We supply structured cabling to office fitters, who want a six-port keystone consolidation point box.
Fixed building cables end in jacks inside it, and replaceable desk cords plug into them; it is passive and sold without jacks or cords.

1. Volume: 2,000 a year.
2. Works cost: 15 euros at most, with tooling paid off over three years.
3. Closed size: 200 x 125 x 50 mm at most, for shallow floor voids.
4. Mass: 0.8 kg at most, as one fitter puts it up alone on a wall, on a ceiling or under a raised floor.
5. Wall screws: 3.5 mm, heads 6 to 6.5 mm.
6. Jacks, bought by the customer: face 14.5 x 16.1; body 16.8 wide, 20.1 high; 37.8 long overall; hook and latch 8.2 behind the face, shoulders 10 behind it; holding opening 14.7 x 19.4. A plug with its boot stands 32.5 out from the face.
7. Cables and cords: 5.5 to 8.5 mm, bent to no less than four diameters in the box.
8. A 25 N tug on any cable or cord must not reach the contacts.
9. A plug goes in with up to 30 N. If somebody forgets to secure a cord, a 50 N pull on its plug must not bend anything.
10. Cords are changed without tools and without exposing the fixed cables. Nothing worked by hand needs more than 40 N.
11. Jack shells and all touchable metal: 0.1 ohm at most to the building earth, which arrives on an M4 ring terminal.
12. Dry indoor use, 0 to 50 °C, IP20.

Our shop has laser and punching machines, presses, brakes, welding, machining and paint lines. We buy castings, extrusions, mouldings, springs, turned parts and fasteners from regular suppliers.

---

The bend limit settles the layout. At 8.5 mm a cable may not turn tighter than 34 mm, so a half turn inside the box takes 2 x 34 + 8.5 = 76.5 mm. That doesn't fit in 50 mm of height, and it would eat more than half of the width. So the cables run straight through: building cables in at the rear, cords out at the front, a wall with the jacks across the middle. The wall also separates the two jobs, and each half gets its own cover.

**Where the length and height go**

Jack and booted plug together take 37.8 + 32.5 = 70.3 mm of the 200. Measured from the middle, the jack ends at 36.6, the wall screws and earth terminal sit between about 36 and 52, and the cable clamps stand between 69.5 and 85. The end wall closes at 87.5, which makes the box 175 long.

For the body I consider one long tray with a separate wall welded in. That is still two blanks, and they have nothing in common. Instead I fold two short trays, each with its own upright wall, and spot weld them wall to wall. They share one punching program; the rear one only adds the earth hole and the seats and guides for the jack holder. A 3 mm hole in each wall takes a pin that lines them up on a flat plate.

Galvanised DX51D suits dry rooms, conducts, and needs no mould for the housing. Its thickness follows from the mass limit. At 1.2 mm the trays weigh about 285 g and the shelves 80 g; covers of 0.8 add 225 g, the jack holder 40 g, and clamps and hardware nearly 20 g, about 650 g in all. With 1.5 mm everywhere the sheet alone would pass 900 g.

**Holding a jack behind a double wall**

The obvious place for the jack openings is the wall itself. But a jack grips between its hook at 8.2 and its shoulders at 10, so the panel can be 1.8 thick at most, and my welded wall is 2.4. Powder on it would also insulate the shells. So the wall only gets clearance windows, 15.4 x 18.4, and a separate bare frame stands behind it with the true 14.7 x 19.4 openings. The jack faces then lie flush with the front of the wall.

Ports at 17.5 pitch leave 0.7 between jack bodies and webs of 2.8 in the frame. The 50 N pull sets the frame's thickness. If the two webs beside an outer opening stand alone as levers from the plate below, 50 N x 7 mm over (5.7 x 1.5² / 6) mm³ gives about 165 MPa. In 1.2 sheet it would be about 255, so I take 1.5, with 0.15 of play on each side in the jack's grip.

Two M3 screws pull the frame up against the rear tray's top flange, and its folded leg hangs between lips bent up from the floor. The earth path is jack shell, frame, masked underside of the flange, tray, clinch stud. The ring terminal goes between two toothed washers on an M4 x 10 stud.

**Clamping without a tool**

Cable ties through slots would be cheapest, but every cord change would need a cutter. I use a hinged strap with a ratchet, moulded in PA6. Its ten teeth are 4° apart, about 0.5 mm of cable a click, and the bore closes from about 8.6 to 4.7, so both ends of the cable range are squeezed. Pushing the pawl outward frees it: a 1.1 x 7 mm arm, bent 0.6 mm at 9.1 mm height, needs about 4 N at a modulus of 2,000 MPa.

The clamp is 19 wide over its lever, more than the port pitch. In a single row, even at the full 125 mm of width, less than 2 mm would remain beside each lever. So I stagger the clamps in two rows 8.5 apart. Between ports, only the neighbour's cable then runs beside a lever, with 5 mm of room for a 6 mm cable and 3.8 for the thickest.

The clamps snap into a folded shelf 14 above the mounting surface. Their feet reach 10.5 below its top and clear the shelf's own foot by 1.1. At this height a clamped cable lies within 1.2 mm of the jack's axis.

**A cover that springs**

Screws would need a driver. Instead, two stepped tabs hook under the ends of the tray's top flange, and a dimple in each side drops 0.4 into a countersunk hole in the tray's rim. The sides are bent 0.6° too far inward, so the dimples keep pressing. Their tops and seats stay free of powder, which bonds the cover to earth.

This decides the 0.8 sheet. I estimate about 22 N at the end wall to open it, 13 to 30 over half a degree of bending error. Bending stiffness goes with the cube of thickness, so 1.2 sheet would need 3.4 times that, about 75 N. Thumbs push at two sunk arrows.

The end wall has an open arch for each cable, 10 wide, so the cover drops over cables already in place. The same part closes both halves.

The earth lead can't follow them to the end wall: neighbouring clamps stand 0.6 mm apart across the box and 1.5 along it, which leaves 1.6 between their corners. So the cover has a notch in one side, 7 wide and reaching 7 above the tray's rim. It takes a 4.5 mm lead in 1 mm of spiral wrap, which is to come with the box and keeps the lead off both sheet edges; the wrap isn't in the model yet. The notch widens downward, because the cover swings shut at a slant and a straight slot would arrive 10 mm beside the lead. The side bends little there: the 12 mm from the dimple up to the notch's top give (12 / 34)³, about 4%, of its spring.

An open cover is only hooked on, so overhead it could slip and hit somebody below. A lanyard therefore ties each cover to its tray: a 1.2 mm polyamide cord runs through two free slots in the clamp shelf and round a bridge sunk into the cover's top, and is knotted into a loop 150 long. With the cover swung fully up, bridge and slots are 95 apart, so the cord leaves it free to open and come off. The model has the slots and the bridge, but doesn't draw the slack cord.

**Making and assembling 2,000**

Stamping dies at, say, 40,000 euros over 6,000 boxes would add 6.70 to a 15 euro product. So all sheet parts are turret punched and folded on a brake. That asks for reliefs where bends end and windows clear of bends. Clamps are different: twelve a box is 24,000 a year, enough for moulds. Screws, stud, nut and washers are standard.

The stud is pressed in and the trays are welded, masked and powder coated. The shelves, coated apart, get the lanyard cords through their slots and are screwed in from below. The frame slides in from the side and gets its screws, then washers and nut go on. Clamp bodies snap in, and straps snap into them. Last, each cord is knotted round its cover's bridge.

On site, keyholes in the two floors face each other. The fitter hangs the box on one pair and drives two more screws at the ends of the other pair's slots, so it can't slide off. Earth lead, cables, jacks and covers follow.

**Against the brief**

- Size: met, 175 x 112 x 43.5.
- Mass: met, about 0.65 kg.
- Wall screws and one-man mounting: met; entry 7, slot 4.6.
- Jacks: met, six at 17.5 pitch.
- Cable range: met, with the grip on each jacket to be tested.
- Bend radius: met; the run is nearly straight. An offset of 1.2 mm over 33 mm makes an S of 33² / (4 x 1.2), about 225 mm in radius, against 34.
- 25 N tug: to be tested, with a margin at 30 N.
- 30 N plug push and 50 N pull: to be tested, the pull with a margin at 75 N. DX51D guarantees no yield point, so the 165 MPa at an outer port, about 245 at 75 N, is the figure I trust least. Before release the frame's steel must change to a grade such as S250GD, which guarantees 250.
- Cord change without tools, fixed cables covered: the layout allows both; reaching a plug's tab, which faces the floor between boots 4.1 mm apart, is to be tested.
- Hand forces under 40 N: to be tested; the estimates are 4 N for a pawl and 30 at most for a cover.
- 0.1 ohm: to be tested, above all through the dimples and between the frame and its jacks, which sit in it with play.
- Dry use, 0 to 50 °C: the materials suit it; the snaps are to be tested cold, and the clamps' grip after a long hold at 50 °C, since nylon and cable jackets creep.
- IP20: met; no opening passes a ball of more than 10 mm, and the limit is 12.5.
- Volume: the processes are chosen for 2,000 a year.
- Cost: not costed, so the 15 euros aren't shown. Punching without stamping dies, one cover shape and one tray program serve it. Sheet, shop time, coating, bought parts and the clamp moulds' share over 6,000 boxes must be added up before release.

One safety test comes before release: with the box overhead, the lanyard must have caught a dropped cover.

One weak point stays open. Changing a broken clamp means unscrewing its shelf from below, with the box off the wall. The buyer has to be asked whether fitters can work that way; if not, the clamp's foot needs a release from above.

design.py (build123d, millimetres) builds the pieces and their assembly, and ends with product, the parts list, where each made piece names the folder of its shop programs. Its other words: bodies: what moves as one, the first standing still; joins: how the copies of a body hold; joints: a tree, each at 0 in the pose drawn; after: joints that move first; holds_by: the pair that keeps a setting, or hand, or load; flexible: thin and springy; stops: copies that meet at the end of a range; followers: pushed along until they touch; cables: drawn only; order: each copy with the way it comes from, and how far; show: about six seconds of the product at work; stands: false if it is held, hung or bolted down; mounted: what a wall, door or bench holds; comes_out: pulls right out; beside: lies by the product; flexes: a piece that bends as the hinge; limbs: a latch, tab or flap that bends as part of its piece; yearly: how many are made in a year; spec: the ratings, loads, sizes and flows of such a product; turn: leaves its place by turning; tools: tool points with their payload.

FILE: design.py
from math import atan2, cos, degrees, radians, sin, tan

from build123d import *


# Box. A tray, shelf or cover is drawn as the rear one, with the port wall at y = 0.
WIDTH, HALF_LENGTH, HEIGHT = 112, 87.5, 43.5
T, COVER_T, BEND_R = 1.2, 0.8, 1  # the cover is thinner, so that its sides spring under a finger
OUTER_R = BEND_R + T
PLAY, END_PLAY, SEAM, COATS = 0.3, 0.5, 0.2, 0.15  # beside a coated sheet, ahead of it, in a folded corner, and for two coats of powder
RELIEF_W, RELIEF_PAST = 1.2, 0.6  # reliefs at the ends of bends
CORNER_CUT = OUTER_R + RELIEF_PAST
PORTS, PITCH = 6, 17.5
PORT_X = [(i - (PORTS - 1) / 2) * PITCH for i in range(PORTS)]

# Tray
SIDE_GAP = 0.9  # the cover's sides pass the rims even where they toe in
RIM_X, RIM_Y, RIM_H = WIDTH / 2 - COVER_T - SIDE_GAP, HALF_LENGTH - T - PLAY, 12.5
LIP_X, FLOOR_X, FLOOR_Y = RIM_X - T - SEAM, RIM_X - CORNER_CUT, RIM_Y - CORNER_CUT
STEP_Y = 36  # the floor is full width up to here, under the cover's sides
FLANGE_W, FLANGE_Y = 94, 10
RIM_R, CORNER_R, SMALL_R = 5, 3, 2
CATCH_Y, CATCH_Z, CATCH_D = 71.5, 7.5, 6.8
CATCH_HOLE, CATCH_CONE = 5, 120  # a punched dimple is too steep to ride out of a plain hole, so the ramp is in the hole's mouth
KEYHOLE_X, KEYHOLE_Y, KEYHOLE_D, KEYHOLE_W, KEYHOLE_RUN = 35, 46.5, 7, 4.6, 7  # for wall screws of 3.5 with heads of 6 to 6.5
WINDOW_W, WINDOW_H, WINDOW_Z = 15.4, 18.4, 23
JIG_D, JIG_Z = 3, 9  # a pin here lines up the two trays for welding
SCREW_X, SCREW_Y, SCREW_D, SCREW_L, HEAD_D, HEAD_H, SCREW_HOLE = 35, 6.4, 3, 5, 5.5, 1, 3.8
GUIDE_Y, GUIDE_L, GUIDE_GAP, GUIDE_H = 16, 12, 2, 3  # two pairs of lips in the rear floor take the frame's leg
EARTH_Y, EARTH_D, EARTH_L = 48, 4, 10  # clinch stud between the two middle cables; the earth lead's ring goes between its washers
WASHER_D, WASHER_BORE, WASHER_T, NUT_AF, NUT_H = 8, 4.3, 0.5, 7, 3.2  # DIN 6797 A and ISO 4032

# Cover and lid
EAR_Y, SIDE_Y = T + END_PLAY, HALF_LENGTH - COVER_T - SEAM
NOTCH_X, NOTCH_Y = FLANGE_W / 2 + PLAY, FLANGE_Y + END_PLAY
TOP_X, TOP_Y, SIDE_STEP, SIDE_Z = WIDTH / 2 - CORNER_CUT, HALF_LENGTH - CORNER_CUT, STEP_Y + 2 * PLAY, T + PLAY
TAB_W, TAB_ROOT, TAB_TIP, TAB_DROP, TAB_ANGLE = 5, 51, 42, 2, 26  # the tab's step is a slope between two bends, beside a relief
TAB_LAND, TAB_RELIEF = TAB_ROOT - TAB_DROP / tan(radians(TAB_ANGLE)), TAB_ROOT + RELIEF_PAST
PIVOT, SWING = [0, EAR_Y + TAB_W, HEIGHT - T], 90  # the cover swings up on the rear edges of its tabs, until these lie flat under the flange
DIMPLE_D, TOE_IN = 5.4, 0.6  # each side is bent so many degrees further than it sits, and presses its bare dimple into the bare seat
DIMPLE_H = SIDE_GAP + (CATCH_D - DIMPLE_D) / 2 / tan(radians(CATCH_CONE / 2))
ARROW_Z, STROKE_L, STROKE_W, STROKE_H = 32.7, 5.5, 1, 0.4
ARROW = [(0, ARROW_Z, 90), *[(s * 4.3, ARROW_Z + 3.7, -s * 45) for s in (-1, 1)]]
END_WALL_Z, ARCH_W, ARCH_Z = 14.5, 10, 22
LEAD_Y, LEAD_W, LEAD_Z = 56, 7, 16  # notch in one side for the earth lead, over the tray's rim; the lid is the same shape
LOOP_Y, LOOP_X, LOOP_W, LOOP_SLOT, LOOP_DROP = 50, 8, 4, 2, 1.6  # bridge for the lanyard's cord, which also runs through two of the shelf's free slots
LID_AT = (150, 120, 0)

# Keystone jack: face 14.5 x 16.1, its hook 8.2 behind the face; RJ45 socket and plug to IEC 60603-7
JACK_W, JACK_H, JACK_Z, NOSE_L = 14.5, 16.1, 14.3, 10
JACK_BODY_W, JACK_BODY_L, ANCHOR_L = 16.8, 32, 5.8
HOOK_Y, HOOK_H, SEAT_H, BARB_H = 8.2, 1.3, 19.4, 20.6
SOCKET_W, SOCKET_H, SOCKET_Z, SOCKET_L = 11.9, 6.85, 4.05, 14
PLUG_W, PLUG_H, PLUG_Z, PLUG_OUT, PLUG_CATCH, BOOT_L = 11.68, 6.6, SOCKET_Z + 0.1, 7, 8, 25.5
CABLE_D, CABLE_Z, CORDS = 6, 7, 4

# Keystone frame: keystone holes of 14.7 x 19.4 in 1.5 sheet
FRAME_T, FRAME_R, FRAME_W, FRAME_TOP = 1.5, 1.2, 108, 36.8
FRAME_Y = HOOK_Y - T + 0.15
KEYSTONE_W, KEYSTONE_H = 14.7, SEAT_H
NECK_W, PAD_W, COLLAR_H = 50, 10, 1.3  # top flange and screw pads
KNEE_Z, TOE_Z = 7.2, 2  # the frame steps back to a leg that hangs in the guides, clear of the floor

# Clamp shelf
SHELF_W, SHELF_Z, SHELF_EDGE = 105, 14, 84.5
LEG_Y, SHELF_FOOT_Y, SHELF_SCREW_Y = 64.5, 79, 73  # the leg behind the shelf, and its foot, turned under and screwed from below
SHELF_COLLAR_H = 1.1
SHELF_FOOT_W, SHELF_STEP_Z = 103, 7  # the leg steps in, so that the foot lies flat between the tray's side bends
ROW_Y = (81.5, 73)
SEAT_L, SEAT_W = 7, 3.5  # under each clamp
SLOT_L, SLOT_W = 5.4, 1.9
TIE_Y, TIE_X, TIE_L = 69.3, 4.3, 4.3

CLAMP_W, CLAMP_END, CLAMP_BASE, CHEEK_H, DRAFT = 7, 9.5, 1.3, 9.8, 0.6
CRADLE_R, CRADLE_FLOOR, CRADLE_RIM, BORE = 4.5, 3.8, 5.5, 5.2  # the bore as drawn squeezes a cable of 6
HINGE_X, HINGE_Z, KNUCKLE_R = 7.2, 7.3, 2.1
PIN_D, PIN_L, EYE_D, RAMP_W, RAMP_H = 2.2, 5.8, 2.4, 0.65, 1  # the strap's pins snap down two ramps into closed eyes
STRAP_W, STRAP_T, STRAP_R, LANE_W, SHUT, OPEN = 4.4, 1.8, 4.7, 4.7, -6.5, 110
ARM_T, RIB_X, RIB_T, FIN_H, STUD_R, STUD_ANGLES = 2, -1, 1.1, 13, 0.5, (-8, 20)
TAIL_X, LANE_X = -1.6, 2  # where the room for the ratchet ends, and that for the knuckle begins
RACK_R, RACK_T, TOOTH_H, TEETH, CLICK, FIRST_TOOTH = 12.6, 1, 0.55, 10, 4, 162  # a click is 0.5 of cable
UNDERCUT = 0.7  # degrees about the hinge for each mm of tooth, so that a pull draws the pawl in
PAWL_X, PAWL_T, PAWL_TOOTH, PAWL_LIFT, LEVER = -6.3, 1.1, 1.8, 6, ((-6.9, 7), (-8.9, 10))
BACK_H, BACK_T, HEEL_R = 4.6, 1.2, 4.1  # the open strap's heel lies on the back wall's edge
HEEL_W = 1.4  # the heel's tip is bevelled to this width, so that the cover's dimple passes it over a thick cable
FOOT_T, FOOT_L, POST_W, WING_T, BARB = 3.2, 10.5, 2, 1.2, 0.7  # snap foot
FOOT_PLAY, BARB_DROP = 0.2, 0.2  # room under the coated shelf; a barb slopes down by as much as its tip rises when pressed in

LOW, HIGH = (Align.CENTER, Align.CENTER, Align.MIN), (Align.CENTER, Align.CENTER, Align.MAX)
SIDES = (-1, 1)


def strip(plane, *corners, t=T, r=BEND_R):
    """The section of a sheet that is bent at the corners of its middle line."""
    with BuildSketch(plane) as section:
        with BuildLine():
            FilletPolyline(*corners, radius=r + t / 2)
        trace(line_width=t)
    return section.sketch


def block(x, y, z):
    """A box between two values along each axis."""
    return Solid.make_box(*(abs(b - a) for a, b in (x, y, z)), Plane((min(x), min(y), min(z))))


def at_hinge(radius, angle):
    return HINGE_X + radius * cos(radians(angle)), HINGE_Z + radius * sin(radians(angle))


def flank(angle, height):
    """A point on the holding flank of the ratchet tooth at this angle."""
    return at_hinge(RACK_R + height, angle - UNDERCUT * height)


def staggered(first_row):
    """A place for each port, in the shelf's two rows by turns."""
    return [(x, ROW_Y[i % 2]) for i, x in enumerate(PORT_X, first_row)]


def slots(first_row):
    """The shelf's free slots and their lengths: one before each clamp of the inner row, two behind each of the outer row."""
    places = staggered(first_row)
    return ([(x, ROW_Y[0], SLOT_L) for x, y in places if y == ROW_Y[1]]
            + [(x + s * TIE_X, TIE_Y, TIE_L) for x, y in places if y == ROW_Y[0] for s in SIDES])


def make_front_tray():
    mid = T / 2
    with BuildPart() as tray:
        # floor and port wall
        extrude(strip(Plane.YZ, (STEP_Y, mid), (mid, mid), (mid, HEIGHT)), WIDTH / 2, both=True)
        fillet(tray.edges().filter_by(Axis.Y).group_by(Axis.Z)[-1], SMALL_R)
        root = HEIGHT - CORNER_CUT
        with Locations((0, 0, root)):
            Box(FLANGE_W + 2 * RELIEF_W, 4 * T, HEIGHT, align=LOW, mode=Mode.SUBTRACT)
        # top flange
        extrude(strip(Plane.YZ, (mid, root), (mid, HEIGHT - mid), (FLANGE_Y, HEIGHT - mid)), FLANGE_W / 2, both=True)
        fillet(tray.edges().filter_by(Axis.Z).filter_by_position(Axis.Y, FLANGE_Y - 0.1, FLANGE_Y + 0.1), CORNER_R)
        # end lip and side flanges
        extrude(strip(Plane.YZ, (STEP_Y, mid), (RIM_Y - mid, mid), (RIM_Y - mid, RIM_H)), FLOOR_X, both=True)
        add(block((-LIP_X, LIP_X), (RIM_Y - T, RIM_Y), (OUTER_R, RIM_H)))
        for s in SIDES:
            x = s * (RIM_X - mid)
            extrude(strip(Plane.XZ.offset(-STEP_Y - RELIEF_W), (s * FLOOR_X, mid), (x, mid), (x, RIM_H)),
                    FLOOR_Y - STEP_Y - RELIEF_W, dir=(0, 1, 0))
            add(block((x - mid, x + mid), (CATCH_Y, RIM_Y), (OUTER_R, RIM_H)))
        fillet(tray.edges().filter_by(Axis.X).filter_by_position(Axis.Z, RIM_H - 0.1, RIM_H + 0.1).group_by(Axis.Y)[0], RIM_R)
        # seats for the cover's dimples and the shelf's screws, port windows, keyholes
        with Locations(*[Plane((s * RIM_X, CATCH_Y, CATCH_Z), z_dir=(s, 0, 0)) for s in SIDES]):
            CounterSinkHole(CATCH_HOLE / 2, CATCH_D / 2, T, CATCH_CONE)
        with Locations(*[Plane((s * SCREW_X, SHELF_SCREW_Y, 0), z_dir=(0, 0, -1)) for s in SIDES]):
            CounterSinkHole(SCREW_HOLE / 2, HEAD_D / 2, T, 90)
        with BuildSketch(Plane.XZ):
            with Locations(*[(x, WINDOW_Z) for x in PORT_X]):
                Rectangle(WINDOW_W, WINDOW_H)
            with Locations((0, JIG_Z)):
                Circle(JIG_D / 2)
        extrude(amount=-T, mode=Mode.SUBTRACT)
        with BuildSketch():
            for s in SIDES:
                with Locations((s * KEYHOLE_X, KEYHOLE_Y)):
                    Circle(KEYHOLE_D / 2)
                with Locations((s * KEYHOLE_X, KEYHOLE_Y - KEYHOLE_RUN / 2)):
                    SlotCenterToCenter(KEYHOLE_RUN, KEYHOLE_W, rotation=90)
        extrude(amount=T, mode=Mode.SUBTRACT)
    return tray.part


def make_rear_tray():
    with BuildPart() as tray:
        add(make_front_tray())
        with Locations(*[(s * SCREW_X, SCREW_Y, HEIGHT) for s in SIDES]):
            CounterSinkHole(SCREW_HOLE / 2, HEAD_D / 2, T, 90)
        with Locations((0, EARTH_Y, T)):
            Hole(EARTH_D / 2, T)
        # guides for the frame's leg: each lip is bent up from an opening in the floor
        for x in (-SCREW_X, SCREW_X):
            for s in SIDES:
                ends, face = (x - GUIDE_L / 2, x + GUIDE_L / 2), GUIDE_Y + s * GUIDE_GAP / 2
                add(block(ends, (face, face + s * (T + GUIDE_H)), (0, T)), mode=Mode.SUBTRACT)
                add(block(ends, (face, face + s * T), (0, T + GUIDE_H)))
    return tray.part


def make_cover():
    mid, top, bend_z = COVER_T / 2, HEIGHT - COVER_T / 2, HEIGHT - COVER_T - BEND_R
    with BuildPart() as cover:
        # top and sides; the sides step up over the tray's floor
        x = WIDTH / 2 - mid
        extrude(strip(Plane.XZ.offset(-EAR_Y), (-x, 0), (-x, top), (x, top), (x, 0), t=COVER_T), SIDE_Y - EAR_Y, dir=(0, 1, 0))
        add(block((-WIDTH, WIDTH), (0, SIDE_STEP), (0, SIDE_Z)), mode=Mode.SUBTRACT)
        ends = cover.edges().filter_by(Axis.X).group_by(Axis.Y)
        fillet(ends[0].group_by(Axis.Z)[0] + ends[-1].group_by(Axis.Z)[0], SMALL_R)
        # end wall with an arch for each cable
        add(block((-WIDTH, WIDTH), (TOP_Y, HALF_LENGTH), (bend_z, HEIGHT)), mode=Mode.SUBTRACT)
        extrude(strip(Plane.YZ, (TOP_Y, top), (HALF_LENGTH - mid, top), (HALF_LENGTH - mid, END_WALL_Z), t=COVER_T), TOP_X, both=True)
        add(block((-WIDTH / 2, WIDTH / 2), (HALF_LENGTH - COVER_T, HALF_LENGTH), (END_WALL_Z, bend_z)))
        with BuildSketch(Plane.XZ.offset(-HALF_LENGTH)):
            with Locations(*[(x, END_WALL_Z) for x in PORT_X]):
                SlotCenterToCenter(2 * (ARCH_Z - END_WALL_Z), ARCH_W, rotation=90)
        extrude(amount=COVER_T, mode=Mode.SUBTRACT)
        # notch for the earth lead; its mouth widens the way the cover swings
        with BuildSketch(Plane.YZ):
            Polygon((STEP_Y - 2, 0), (LEAD_Y + LEAD_W / 2, 0), (LEAD_Y + LEAD_W / 2, LEAD_Z), (LEAD_Y - LEAD_W / 2, LEAD_Z), align=None)
            with Locations((LEAD_Y, LEAD_Z)):
                Circle(LEAD_W / 2)
        extrude(amount=WIDTH, mode=Mode.SUBTRACT)
        # bridge for the lanyard, sunk between two slots so that the cord doesn't stand proud
        with BuildSketch(Plane.XY.offset(HEIGHT)):
            with Locations((0, LOOP_Y)):
                Rectangle(2 * LOOP_X, LOOP_W + 2 * LOOP_SLOT)
        extrude(amount=-COVER_T, mode=Mode.SUBTRACT)
        bridge = [(LOOP_X, top), (LOOP_X - 1, top), (LOOP_X - 4, top - LOOP_DROP)]
        extrude(strip(Plane.XZ.offset(LOOP_W / 2 - LOOP_Y), *[(-x, z) for x, z in bridge], *bridge[::-1], t=COVER_T), LOOP_W, dir=(0, 1, 0))
        # an arrow over each outer arch
        for face, mode in ((HALF_LENGTH - COVER_T, Mode.ADD), (HALF_LENGTH, Mode.SUBTRACT)):
            with BuildSketch(Plane.XZ.offset(-face)):
                with Locations(*[Location((s * PORT_X[-1] + x, z), angle) for s in SIDES for x, z, angle in ARROW]):
                    Rectangle(STROKE_L + 2 * STROKE_H, STROKE_W + 2 * STROKE_H)
            extrude(amount=STROKE_H, taper=45, mode=mode)
        # notch round the tray's flange
        with BuildSketch(Plane.XY.offset(HEIGHT)):
            RectangleRounded(2 * NOTCH_X, 2 * NOTCH_Y, CORNER_R)
            Rectangle(2 * TAB_RELIEF, 2 * (EAR_Y + TAB_W + RELIEF_W))
        extrude(amount=-COVER_T, mode=Mode.SUBTRACT)
        for s in SIDES:
            # stepped tab that lies under the flange
            step = (TAB_RELIEF, top), (TAB_ROOT, top), (TAB_LAND, top - TAB_DROP), (TAB_TIP, top - TAB_DROP)
            extrude(strip(Plane.XZ.offset(-EAR_Y), *[(s * x, z) for x, z in step], t=COVER_T), TAB_W, dir=(0, 1, 0))
            fillet(cover.edges().filter_by(Axis.Z).filter_by_position(Axis.X, s * TAB_TIP - 0.1, s * TAB_TIP + 0.1).sort_by(Axis.Y)[0], SMALL_R)
            # dimple that snaps into the tray's side hole
            for face, mode in ((WIDTH / 2 - COVER_T, Mode.ADD), (WIDTH / 2, Mode.SUBTRACT)):
                with Locations(Plane((s * face, CATCH_Y, CATCH_Z), z_dir=(-s, 0, 0))):
                    Cone(DIMPLE_D / 2 + DIMPLE_H, DIMPLE_D / 2, DIMPLE_H, align=LOW, mode=mode)
    return cover.part


def make_frame():
    y, top, knee = FRAME_Y + FRAME_T / 2, HEIGHT - T - FRAME_T / 2, KNEE_Z - FRAME_T / 2
    with BuildPart() as frame:
        extrude(strip(Plane.YZ, (GUIDE_Y, TOE_Z), (GUIDE_Y, knee), (y, knee), (y, FRAME_TOP), t=FRAME_T, r=FRAME_R), FRAME_W / 2, both=True)
        extrude(strip(Plane.YZ, (y, FRAME_TOP), (y, top), (OUTER_R, top), t=FRAME_T, r=FRAME_R), NECK_W / 2, both=True)
        # the flange's two pads reach back over the plate, under the screws
        with BuildSketch(Plane.XY.offset(HEIGHT - T)):
            with Locations((0, OUTER_R)):
                Rectangle(2 * SCREW_X, FRAME_Y - FRAME_R - OUTER_R, align=(Align.CENTER, Align.MIN))
            with Locations(*[(s * SCREW_X, OUTER_R) for s in SIDES]):
                Rectangle(PAD_W, FLANGE_Y - OUTER_R, align=(Align.CENTER, Align.MIN))
        extrude(amount=-FRAME_T)
        with Locations(*[(s * SCREW_X, SCREW_Y, HEIGHT - T) for s in SIDES]):
            Cylinder((SCREW_D + FRAME_T) / 2, FRAME_T + COLLAR_H, align=HIGH)
            Hole(SCREW_D / 2, FRAME_T + COLLAR_H)
        with BuildSketch(Plane.XZ.offset(-FRAME_Y)):
            with Locations(*[(x, JACK_Z + KEYSTONE_H / 2) for x in PORT_X]):
                Rectangle(KEYSTONE_W, KEYSTONE_H)
        extrude(amount=-FRAME_T, mode=Mode.SUBTRACT)
    return frame.part


def shelf_with_seats(first_row):
    top, leg, foot = SHELF_Z - T / 2, LEG_Y + T / 2, T + T / 2
    with BuildPart() as shelf:
        extrude(strip(Plane.YZ, (SHELF_EDGE, top), (leg, top), (leg, foot), (SHELF_FOOT_Y, foot)), SHELF_W / 2, both=True)
        fillet(shelf.edges().filter_by(Axis.Z).group_by(Axis.Y)[-1], SMALL_R)
        for s in SIDES:
            add(block((s * SHELF_FOOT_W / 2, s * SHELF_W), (0, SHELF_EDGE), (0, SHELF_STEP_Z)), mode=Mode.SUBTRACT)
        with BuildSketch(Plane.XY.offset(SHELF_Z)):
            with Locations(*staggered(first_row)):
                Rectangle(SEAT_L, SEAT_W)
            for x, y, length in slots(first_row):
                with Locations((x, y)):
                    Rectangle(length, SLOT_W)
        extrude(amount=-T, mode=Mode.SUBTRACT)
        # tapped collars in the foot
        with Locations(*[(s * SCREW_X, SHELF_SCREW_Y, 2 * T + SHELF_COLLAR_H) for s in SIDES]):
            Cylinder((SCREW_D + T) / 2, T + SHELF_COLLAR_H, align=HIGH)
            Hole(SCREW_D / 2, T + SHELF_COLLAR_H)
    return shelf.part


def make_rear_shelf():
    return shelf_with_seats(0)


def make_front_shelf():
    return shelf_with_seats(1)


def strap_lane():
    """The room for the strap in the clamp's body, open upward: a pocket for the ratchet, one that lets the cheeks spring, and the window over it."""
    with BuildPart() as lane:
        for left, right, floor in ((-CRADLE_R, TAIL_X, CLAMP_BASE), (CRADLE_R - 1, CLAMP_END - BACK_T, CLAMP_BASE), (LANE_X, CLAMP_END + 1, BACK_H)):
            with BuildSketch(Plane.XY.offset(floor)):
                with Locations(((left + right) / 2, 0)):
                    Rectangle(right - left, LANE_W - 2 * (HINGE_Z - floor) * tan(radians(DRAFT)))
            extrude(amount=2 * FIN_H, taper=-DRAFT)
        # ramps that lead the pins in
        with BuildSketch(Plane.XY.offset(CHEEK_H - RAMP_H)):
            with Locations((HINGE_X, 0)):
                Rectangle(EYE_D - RAMP_W, LANE_W)
        extrude(amount=RAMP_H, taper=-degrees(atan2(RAMP_W, RAMP_H)))
        extrude(lane.faces().filter_by_position(Axis.Z, CHEEK_H - 0.01, CHEEK_H + 0.01).filter_by(Axis.Z), 2 * FIN_H)
    return lane.part

def make_clamp_body():
    engaged = FIRST_TOOTH + CLICK - 0.1
    tip, heel = flank(engaged, 0.05), flank(engaged, PAWL_TOOTH)
    under, fork, post = -T - COATS - FOOT_PLAY, 2.2 - FOOT_L, POST_W / 2
    root, step, neck, reach = post + 0.6, SEAT_L / 2, SEAT_L / 2 - COATS, SEAT_L / 2 + BARB
    with BuildPart() as body:
        with BuildSketch(Plane.XZ) as side:
            # base, cradle, hinge cheeks and the pawl's stem
            Polygon((PAWL_X - PAWL_T, 0), (CLAMP_END, 0), (CLAMP_END, CHEEK_H), (CRADLE_R, CHEEK_H),
                    (CRADLE_R, CRADLE_FLOOR + CRADLE_R), (0, CRADLE_RIM), (-CRADLE_R, CRADLE_RIM), (-CRADLE_R, CLAMP_BASE),
                    (PAWL_X, CLAMP_BASE), (PAWL_X, FIN_H), (PAWL_X - PAWL_T, FIN_H), align=None)
            fillet(side.vertices().filter_by_position(Axis.Y, CHEEK_H - 0.1, CHEEK_H + 0.1), 1)
            fillet(side.vertices().sort_by_distance((PAWL_X, CLAMP_BASE, 0))[0], 0.4)
            with Locations((0, CRADLE_FLOOR + CRADLE_R)):
                Circle(CRADLE_R, mode=Mode.SUBTRACT)
            # the pawl's tooth and its release lever
            Polygon(heel, tip, (heel[0], heel[1] + PAWL_TOOTH), align=None)
            SlotArc(Edge.make_line(*LEVER), PAWL_T)
        extrude(amount=CLAMP_W / 2, both=True, taper=DRAFT)
        add(strap_lane(), mode=Mode.SUBTRACT)
        with Locations((HINGE_X, 0, HINGE_Z)):
            Cylinder(EYE_D / 2, CLAMP_W, rotation=(90, 0, 0), mode=Mode.SUBTRACT)
        # studs that bite the cable's jacket
        with Locations(*[(CRADLE_R * sin(radians(a)), 0, CRADLE_FLOOR + CRADLE_R * (1 - cos(radians(a))) - 0.15) for a in STUD_ANGLES]):
            Sphere(STUD_R)
        # arrowhead foot: its wings spring out under the shelf, and their stepped tips bear on the seat's ends
        with BuildSketch(Plane.XZ):
            Polygon((0, 0.5), (0, -FOOT_L), (post, -FOOT_L), (root + WING_T, fork), (reach, under - BARB_DROP - 0.5), (reach, under - BARB_DROP), (step, under),
                    (step, under + 0.45), (step - WING_T, under + 0.45), (root, fork), (post, fork), (post, -0.4), (neck, -0.4), (neck, 0.5), align=None)
            mirror(about=Plane.YZ)
        extrude(amount=FOOT_T / 2, both=True)
    return body.part

def make_clamp_strap():
    centre, last, first_click = CRADLE_FLOOR + BORE - STRAP_R, FIRST_TOOTH + TEETH * CLICK, radians((TEETH - 2) * CLICK)
    heel = at_hinge(HEEL_R, OPEN + degrees(atan2(BACK_H - HINGE_Z, CLAMP_END - HINGE_X)))
    teeth = [flank(FIRST_TOOTH + i * CLICK, height) for i in range(TEETH) for height in (0, TOOTH_H)]
    with BuildSketch() as ratchet:
        Polygon((HINGE_X, HINGE_Z), *teeth, at_hinge(RACK_R, last), align=None)
        with Locations((HINGE_X, HINGE_Z)):
            Circle(RACK_R - RACK_T, mode=Mode.SUBTRACT)
    with BuildPart() as strap:
        with BuildSketch(Plane.XZ):
            # bow over the cable, with its thumb rib
            with Locations((0, centre)):
                Circle(STRAP_R + STRAP_T)
            with Locations((0, HINGE_Z - ARM_T / 2)):
                Rectangle(20, 10, align=(Align.CENTER, Align.MAX), mode=Mode.SUBTRACT)
            with Locations((HINGE_X, HINGE_Z)):
                Circle(RACK_R - 0.2, mode=Mode.INTERSECT)
            with Locations((RIB_X, FIN_H)):
                Rectangle(RIB_T, FIN_H - HINGE_Z, align=(Align.CENTER, Align.MAX))
            with Locations((HINGE_X, HINGE_Z)):
                Rectangle(HINGE_X - 3, ARM_T, align=(Align.MAX, Align.CENTER))
            with Locations((0, centre)):
                Circle(STRAP_R, mode=Mode.SUBTRACT)
            # ratchet, curved about the hinge
            add(ratchet.sketch)
            # knuckle; its heel is the stop
            with Locations((HINGE_X, HINGE_Z)):
                Circle(KNUCKLE_R)
            Polygon((HINGE_X, HINGE_Z), heel, (HINGE_X, heel[1]), at_hinge(KNUCKLE_R, 150), align=None)
        extrude(amount=STRAP_W / 2)
        draft(strap.faces().filter_by(Axis.Y, reverse=True), Plane.XZ, DRAFT)
        split(bisect_by=Plane((heel[0], -HEEL_W / 2, heel[1]), z_dir=(cos(first_click), -1, sin(first_click))), keep=Keep.BOTTOM)
        mirror(about=Plane.XZ)
        with Locations((HINGE_X, 0, HINGE_Z)):
            Cylinder(PIN_D / 2, PIN_L, rotation=(90, 0, 0))
    return strap.part


def make_jack():
    """Shielded keystone jack, drawn from the middle of its face's lower edge."""
    with BuildPart() as jack:
        add(block((-JACK_W / 2, JACK_W / 2), (0, NOSE_L), (0, JACK_H)))
        with BuildSketch(Plane.YZ):
            Polygon((NOSE_L, -0.6), (14, -2.1), (29, -2.1), (JACK_BODY_L, 0), (JACK_BODY_L, JACK_H), (30, 18), (15, 18),
                    (NOSE_L, JACK_H), align=None)
        extrude(amount=JACK_BODY_W / 2, both=True)
        with BuildSketch(Plane.YZ):
            Polygon((HOOK_Y - 2.5, 0), (HOOK_Y, -HOOK_H), (HOOK_Y, 0), align=None)
        extrude(amount=4.5, both=True)
        # grip
        with Locations((0, 26, 18)):
            with GridLocations(0, 1.3, 1, 6):
                Box(11, 0.6, 0.6, mode=Mode.SUBTRACT)
        # cable anchor
        with BuildSketch(Plane.XZ.offset(-JACK_BODY_L)):
            with Locations((0, CABLE_Z)):
                Circle(5)
                Circle(CABLE_D / 2 + 0.1, mode=Mode.SUBTRACT)
        extrude(amount=-ANCHOR_L)
        # socket, the two steps for the plug's tab, the pocket behind the shoulders, the label field
        for w, y, z in ((SOCKET_W, (0, SOCKET_L), (SOCKET_Z, SOCKET_Z + SOCKET_H)), (6.3, (0, SOCKET_L), (2.55, SOCKET_Z)),
                        (4.1, (0, SOCKET_L), (0.8, SOCKET_Z)), (6.3, (PLUG_CATCH, SOCKET_L), (0.8, SOCKET_Z)), (13, (0, 0.2), (11.6, 15.4))):
            add(block((-w / 2, w / 2), y, z), mode=Mode.SUBTRACT)
    return jack.part


def make_jack_latch():
    with BuildPart() as latch:
        with BuildSketch(Plane.YZ):
            Polygon((5.5, 18.3), (18, 18.3), (18, 18), (21, 18), (20.5, SEAT_H), (HOOK_Y, SEAT_H), (HOOK_Y, BARB_H), (5.5, 19), align=None)
        extrude(amount=6, both=True)
    return latch.part


def make_plug():
    """Shielded RJ45 plug as it sits in the jack."""
    with BuildPart() as plug:
        add(block((-PLUG_W / 2, PLUG_W / 2), (-PLUG_OUT, SOCKET_L), (PLUG_Z, PLUG_Z + PLUG_H)))
        add(block((-PLUG_W / 2, PLUG_W / 2), (-5, -3), (PLUG_Z, PLUG_Z + PLUG_H + 0.4)))
    return plug.part


def make_plug_tab():
    """6.1 wide up to its catch, then 3.25."""
    catch = PLUG_CATCH + 0.1
    with BuildPart() as tab:
        with BuildSketch(Plane.YZ):
            Polygon((SOCKET_L, PLUG_Z), (12.4, PLUG_Z), (catch, 2.8), (catch, 2.1), align=None)
        extrude(amount=6.1 / 2, both=True)
        with BuildSketch(Plane.YZ):
            Polygon((catch, 2.8), (0, 1.6), (-6, 1), (-6, 0.3), (0, 0.9), (catch, 2.1), align=None)
        extrude(amount=3.25 / 2, both=True)
    return tab.part


def make_boot():
    with BuildPart() as boot:
        for back, w, h, r in ((0, 13.4, 9, 1.5), (7, 13.4, 9, 1.5), (12, 11, 8.8, 2.5), (BOOT_L, 8.2, 8, 1.5)):
            with BuildSketch(Plane.XZ.offset(PLUG_OUT + back)):
                with Locations((0, CABLE_Z)):
                    RectangleRounded(w, h, r)
        loft(ruled=True)
        # hood that keeps the tab from snagging
        with BuildSketch(Plane.YZ) as hood:
            Polygon((-PLUG_OUT - 1, 3), (-PLUG_OUT - 17, 3.5), (-PLUG_OUT - 11, -1), (-PLUG_OUT - 1, -1.5), align=None)
            fillet(hood.vertices().filter_by_position(Axis.Y, -2, 0), 2)
        extrude(amount=3.5, both=True)
    return boot.part


def make_screw():
    """M3 with a cross recess and an undercut flat head, for thin sheet."""
    with BuildPart() as screw:
        Cone(HEAD_D / 2 - HEAD_H, HEAD_D / 2, HEAD_H, align=HIGH)
        Cylinder(SCREW_D / 2, SCREW_L, align=HIGH)
        for plane in (Plane.XZ, Plane.YZ):
            with BuildSketch(plane):
                Polygon((-1.5, 0), (-0.4, -1.7), (0.4, -1.7), (1.5, 0), align=None)
            extrude(amount=0.3, both=True, mode=Mode.SUBTRACT)
    return screw.part


def make_stud():
    with BuildPart() as stud:
        Cylinder(EARTH_D / 2, EARTH_L, align=LOW)
    return stud.part


def make_washer():
    with BuildPart() as washer:
        Cylinder(WASHER_D / 2, WASHER_T, align=LOW)
        Hole(WASHER_BORE / 2)
    return washer.part


def make_nut():
    with BuildPart() as nut:
        with BuildSketch():
            RegularPolygon(NUT_AF / 2, 6, major_radius=False)
        extrude(amount=NUT_H)
        Hole(EARTH_D / 2)
    return nut.part


# Clamps 1 to 6 stand in the front tray, 7 to 12 in the rear one, in the two rows by turns.
CLAMP_AT = [(x, s * y, SHELF_Z) for s in SIDES for x, y in staggered(0)]
JACK_AT = [(x, -T, JACK_Z) for x in PORT_X]

if __name__ == "__main__":
    cover, screw, washer = make_cover(), make_screw(), make_washer()
    body, strap, jack, latch = make_clamp_body(), make_clamp_strap(), make_jack(), make_jack_latch()
    plug, tab, boot = make_plug(), make_plug_tab(), make_boot()
    assembly = Compound(children=[
        Location((0, 0, 0)) * make_rear_tray(),  # Rear tray-1
        Location((0, 0, 0), (0, 0, 180)) * make_front_tray(),  # Front tray-1
        Location((0, 0, 0), (0, 0, 180)) * make_front_shelf(),  # Front shelf-1
        Location((0, 0, 0)) * make_rear_shelf(),  # Rear shelf-1
        Location((0, 0, 0)) * make_frame(),  # Keystone frame-1
        *[Location((s * SCREW_X, SCREW_Y, HEIGHT)) * screw for s in SIDES],  # Frame screw
        *[Location((s * SCREW_X, end * SHELF_SCREW_Y, 0), (180, 0, 0)) * screw for end in SIDES for s in SIDES],  # Shelf screw
        Location((0, EARTH_Y, 0)) * make_stud(),  # Earth stud-1
        *[Location((0, EARTH_Y, z)) * washer for z in (T, T + WASHER_T)],  # Toothed washer
        Location((0, EARTH_Y, T + 2 * WASHER_T)) * make_nut(),  # Nut-1
        *[Location(at) * body for at in CLAMP_AT],  # Clamp body
        *[Location(at) * strap for at in CLAMP_AT],  # Clamp strap
        *[Location(at) * jack for at in JACK_AT],  # Jack
        *[Location(at) * latch for at in JACK_AT],  # Jack latch
        *[Location(at) * plug for at in JACK_AT[:CORDS]],  # Plug
        *[Location(at) * tab for at in JACK_AT[:CORDS]],  # Plug tab
        *[Location(at) * boot for at in JACK_AT[:CORDS]],  # Boot
        Location((0, 0, 0)) * cover,  # Cover-1
        Location(LID_AT, (0, 0, 180)) * cover,  # Lid-1
    ])

clamps, jacks, cords = list(enumerate(CLAMP_AT, 1)), list(enumerate(PORT_X, 1)), list(enumerate(PORT_X[:CORDS], 1))
hinges = {n: [x + HINGE_X, y, z + HINGE_Z] for n, (x, y, z) in clamps}
laid_z, port_z, run = SHELF_Z + CRADLE_FLOOR + BORE / 2, JACK_Z + CABLE_Z, 170
coated = {"material": "galvanised steel DX51D", "finish": "#2a2a2c paint"}
shelf_threads = [{"male": False, "d": SCREW_D, "pitch": 0.5, "from": [s * SCREW_X, SHELF_SCREW_Y, T],
                  "to": [s * SCREW_X, SHELF_SCREW_Y, 2 * T + SHELF_COLLAR_H]} for s in SIDES]
flat_head = {"bought": "undercut flat head cross screw M3x5, head 5.5 x 1", "material": "steel", "finish": "nickel", "grams": 0.3,
             "threads": [{"male": True, "d": SCREW_D, "pitch": 0.5, "from": [0, 0, -T], "to": [0, 0, -SCREW_L]}]}
nylon = {"material": "PA6", "finish": "black plastic"}
keystone = {"bought": "shielded Cat 6 keystone jack RJ45", "prop": True}  # the box is sold empty
cord = {"bought": "shielded RJ45 plug with boot, on a Cat 6 cord", "prop": True}

product = {
    "name": "Six-port keystone consolidation point box",
    "yearly": 2000,
    "pieces": {
        "Rear tray": {"folder": "rear_tray", **coated},
        "Front tray": {"folder": "front_tray", **coated},
        "Rear shelf": {"folder": "rear_shelf", **coated, "threads": shelf_threads},
        "Front shelf": {"folder": "front_shelf", **coated, "threads": shelf_threads},
        "Cover": {"folder": "cover", **coated},
        "Lid": {"folder": "cover", **coated},
        "Keystone frame": {"folder": "frame", "material": "galvanised steel DX51D", "finish": "zinc steel", "threads": [
            {"male": False, "d": SCREW_D, "pitch": 0.5, "from": [s * SCREW_X, SCREW_Y, HEIGHT - T],
             "to": [s * SCREW_X, SCREW_Y, HEIGHT - T - FRAME_T - COLLAR_H]} for s in SIDES]},
        "Clamp body": {"folder": "clamp_body", **nylon},
        "Clamp strap": {"folder": "clamp_strap", **nylon},
        "Frame screw": flat_head,
        "Shelf screw": flat_head,
        "Earth stud": {"bought": f"STUD M{EARTH_D}x{EARTH_L}"},
        "Toothed washer": {"bought": "toothed washer DIN 6797 A 4.3", "material": "steel", "finish": "zinc steel", "grams": 0.1},
        "Nut": {"bought": "ISO4032 M4"},
        "Jack": {**keystone, "material": "zinc", "finish": "nickel", "grams": 20},
        "Jack latch": {**keystone, "material": "PC", "finish": "white plastic", "grams": 0.3, "flexible": True},
        "Plug": {**cord, "material": "PC", "finish": "nickel", "grams": 2},
        "Plug tab": {**cord, "material": "PC", "finish": "clear", "grams": 0.1, "flexible": True},
        "Boot": {**cord, "material": "PVC", "finish": "#1f6fc4 plastic", "grams": 2},
    },
    "bodies": {
        "box": ["Rear tray-1"],
        "cover": ["Cover-1"],
        **{f"strap {n}": [f"Clamp strap-{n}"] for n, _ in clamps},
        **{f"cord {n}": [f"Plug-{n}", f"Boot-{n}"] for n, _ in cords},
        **{f"plug tab {n}": [f"Plug tab-{n}"] for n, _ in cords},
    },
    "joins": [
        ["Front tray-1", "Rear tray-1", "weld"],  # spot welds, wall to wall
        ["Earth stud-1", "Rear tray-1", "press"],  # self-clinching
        *[[f"Clamp body-{n}", "Rear shelf-1" if n > PORTS else "Front shelf-1", "snap"] for n, _ in clamps],
        *[[f"Clamp strap-{n}", f"Clamp body-{n}", "snap"] for n, _ in clamps],
        *[[f"Jack latch-{n}", "Keystone frame-1", "snap"] for n, _ in jacks],
    ],
    "limbs": [
        *[{"name": f"side {n}", "of": "Cover-1", "box": [[s * WIDTH / 2 - 3, 0, -1], [s * WIDTH / 2 + 3, SIDE_Y + 0.1, HEIGHT - OUTER_R]],
           "at": [s * (WIDTH - COVER_T) / 2, 0, HEIGHT - OUTER_R], "axis": [0, -s, 0], "range": [0, 0.7]} for n, s in enumerate(SIDES, 1)],
        *[{"name": f"pawl {n}", "of": f"Clamp body-{n}", "box": [[-11, -CLAMP_W, CLAMP_BASE + 0.4], [-CRADLE_R - 0.1, CLAMP_W, FIN_H + 1]],
           "at": [x + PAWL_X - PAWL_T / 2, y, z + CLAMP_BASE + 0.4], "axis": [0, -1, 0], "range": [0, PAWL_LIFT]} for n, (x, y, z) in clamps],
    ],
    "joints": [
        # the cover swings up on its tabs, which are only hooked under the flange: it can be drawn off along the cables
        {"name": "cover", "type": "turn-slide", "on": "box", "moves": "cover", "at": PIVOT, "axis": [0, 1, 0], "about": [1, 0, 0],
         "range": {"turn": [0, SWING], "slide": [0, 95]}, "comes_out": True, "holds_by": "hand"},
        *[{"name": f"clamp {n}", "type": "hinge", "on": "box", "moves": f"strap {n}", "at": hinges[n], "axis": [0, 1, 0], "range": [SHUT, OPEN],
           "after": {f"pawl {n}": PAWL_LIFT, **({"cover.turn": SWING} if n > PORTS else {})}, "holds_by": [f"Clamp strap-{n}", f"Clamp body-{n}"]} for n, _ in clamps],
        *[{"name": f"plug {n}", "type": "slide", "on": "box", "moves": f"cord {n}", "at": [x, 0, port_z], "axis": [0, -1, 0], "range": [0, 25],
           "comes_out": True, "after": {f"tab {n}": 9, f"pawl {n}": PAWL_LIFT, f"clamp {n}": OPEN}, "holds_by": [f"Plug tab-{n}", f"Jack-{n}"]} for n, x in cords],
        *[{"name": f"tab {n}", "type": "hinge", "on": f"cord {n}", "moves": f"plug tab {n}", "at": [x, SOCKET_L - 1 - T, JACK_Z + PLUG_Z],
           "axis": [-1, 0, 0], "range": [0, 9], "flexes": f"Plug tab-{n}"} for n, x in cords],
    ],
    "followers": [{"joint": f"side {n}", "between": [f"side {n}", "Rear tray-1"], "toward": -1} for n in (1, 2)],
    "stops": [
        *[{"joint": f"clamp {n}", "at": end, "between": [f"Clamp strap-{n}", f"Clamp body-{n}"]} for n, _ in clamps for end in (SHUT, OPEN)],
        *[{"joint": f"plug {n}", "at": 0, "between": [f"Plug-{n}", f"Jack-{n}"]} for n, _ in cords],
    ],
    "cables": [
        *[{"d": CABLE_D, "finish": "#2a7ad2 plastic", "through": [[f"cord {n}", [x, -y, z], [0, -1, 0]] for y, z in (
            (T + PLUG_OUT + BOOT_L, port_z), (LEG_Y, laid_z), (run, laid_z))]} for n, x in cords],
        *[{"d": CABLE_D, "finish": "#2a7ad2 plastic", "through": [["box", [x, y, z], [0, 1, 0]] for y, z in (
            (JACK_BODY_L - T, port_z), (LEG_Y, laid_z), (run + 30, laid_z))]} for _, x in jacks],
    ],
    "order": [
        {"put": ["Rear tray-1"]},
        {"put": ["Earth stud-1"], "from": [0, 0, -1], "travel": 12},
        {"put": ["Front tray-1"], "from": [0, -1, 0], "travel": 20},
        # the weldment is powder coated here; the stud, its land, the screws' and dimples' seats and the rear flange's underside are masked
        {"put": ["Front shelf-1", "Rear shelf-1"], "from": [0, 0, 1], "travel": 45},
        {"put": [f"Shelf screw-{n}" for n in (1, 2, 3, 4)], "from": [0, 0, -1], "travel": 10},
        {"put": ["Keystone frame-1"], "from": [1, 0, 0], "travel": WIDTH},
        {"put": ["Frame screw-1", "Frame screw-2"], "from": [0, 0, 1], "travel": 10},
        *[{"put": [copy], "from": [0, 0, 1], "travel": 45} for copy in ("Toothed washer-1", "Toothed washer-2", "Nut-1")],
        {"put": [f"Clamp body-{n}" for n, _ in clamps], "from": [0, 0, 1], "travel": 40},
        *[{"put": [f"Clamp strap-{n}"], "turn": {"at": hinges[n], "axis": [0, 1, 0], "angle": 90}, "from": [0, 0, 1], "travel": 30} for n, _ in clamps],
        # a jack goes in tilted, hook first, and is swung square
        *[{"put": [f"Jack-{n}", f"Jack latch-{n}"], "turn": {"at": [x, FRAME_Y + FRAME_T, JACK_Z], "axis": [-1, 0, 0], "angle": 15},
           "path": [[0, 1, 1], [0, 12, 0], [0, 0, 40]]} for n, x in jacks],
        {"put": ["Cover-1"], "turn": {"at": PIVOT, "axis": [1, 0, 0], "angle": 25}, "path": [[0, FLANGE_Y, 0], [0, 0, 50]]},
        *[{"put": [f"Plug-{n}", f"Plug tab-{n}", f"Boot-{n}"], "path": [[0, -25, 0], [0, 0, 35]]} for n, _ in cords],
        {"put": ["Lid-1"], "from": [0, 0, 1], "travel": 50},
    ],
    "beside": ["Lid-1"],
    "stands": False, "mounted": ["Rear tray-1", "Front tray-1"],  # hung on one tray's keyholes; two more screws go in at the ends of the other's slots
    "show": [
        {"move": {"pawl 4": PAWL_LIFT, "tab 4": 9}, "seconds": 0.3},
        {"move": {"clamp 4": OPEN}, "seconds": 0.8},
        {"move": {"plug 4": 25}, "seconds": 0.8},
        {"move": {"plug 4": 0}, "seconds": 0.7},
        {"move": {"clamp 4": 0}, "seconds": 0.7},
        {"move": {"pawl 4": 0, "tab 4": 0}, "seconds": 0.3},
        {"move": {"cover.turn": SWING}, "seconds": 1.4},
        {"move": {"cover.turn": 0}, "seconds": 1.2},
    ],
    "spec": {
        "mates": [["Keystone frame-1", "keystone hole"], ["Jack-1", "keystone jack"], ["Jack-1", "RJ45 jack"], ["Plug-1", "RJ45 plug"]],
        "swap": {"pull": [0, -1, 0], "grip": "Boot-4", "release": "tab 4", "tools": False},
        "ip": 20, "watts": 0, "size": [None, None, HEIGHT], "grams": 650,
        # at the outer port a plug pushed in, and one pulled against its tab; a short tug on a clamped cable
        "loads": [{"on": "Keystone frame-1", "newtons": 30, "way": [0, 1, 0], "at": [PORT_X[5], FRAME_Y, JACK_Z]},
                  {"on": "Keystone frame-1", "newtons": 75, "way": [0, -1, 0], "at": [PORT_X[5], FRAME_Y + FRAME_T, port_z]},
                  {"on": "Clamp body-3", "newtons": 30, "way": [0, -1, 0], "at": [PORT_X[2], -ROW_Y[0], laid_z]}],
    },
}
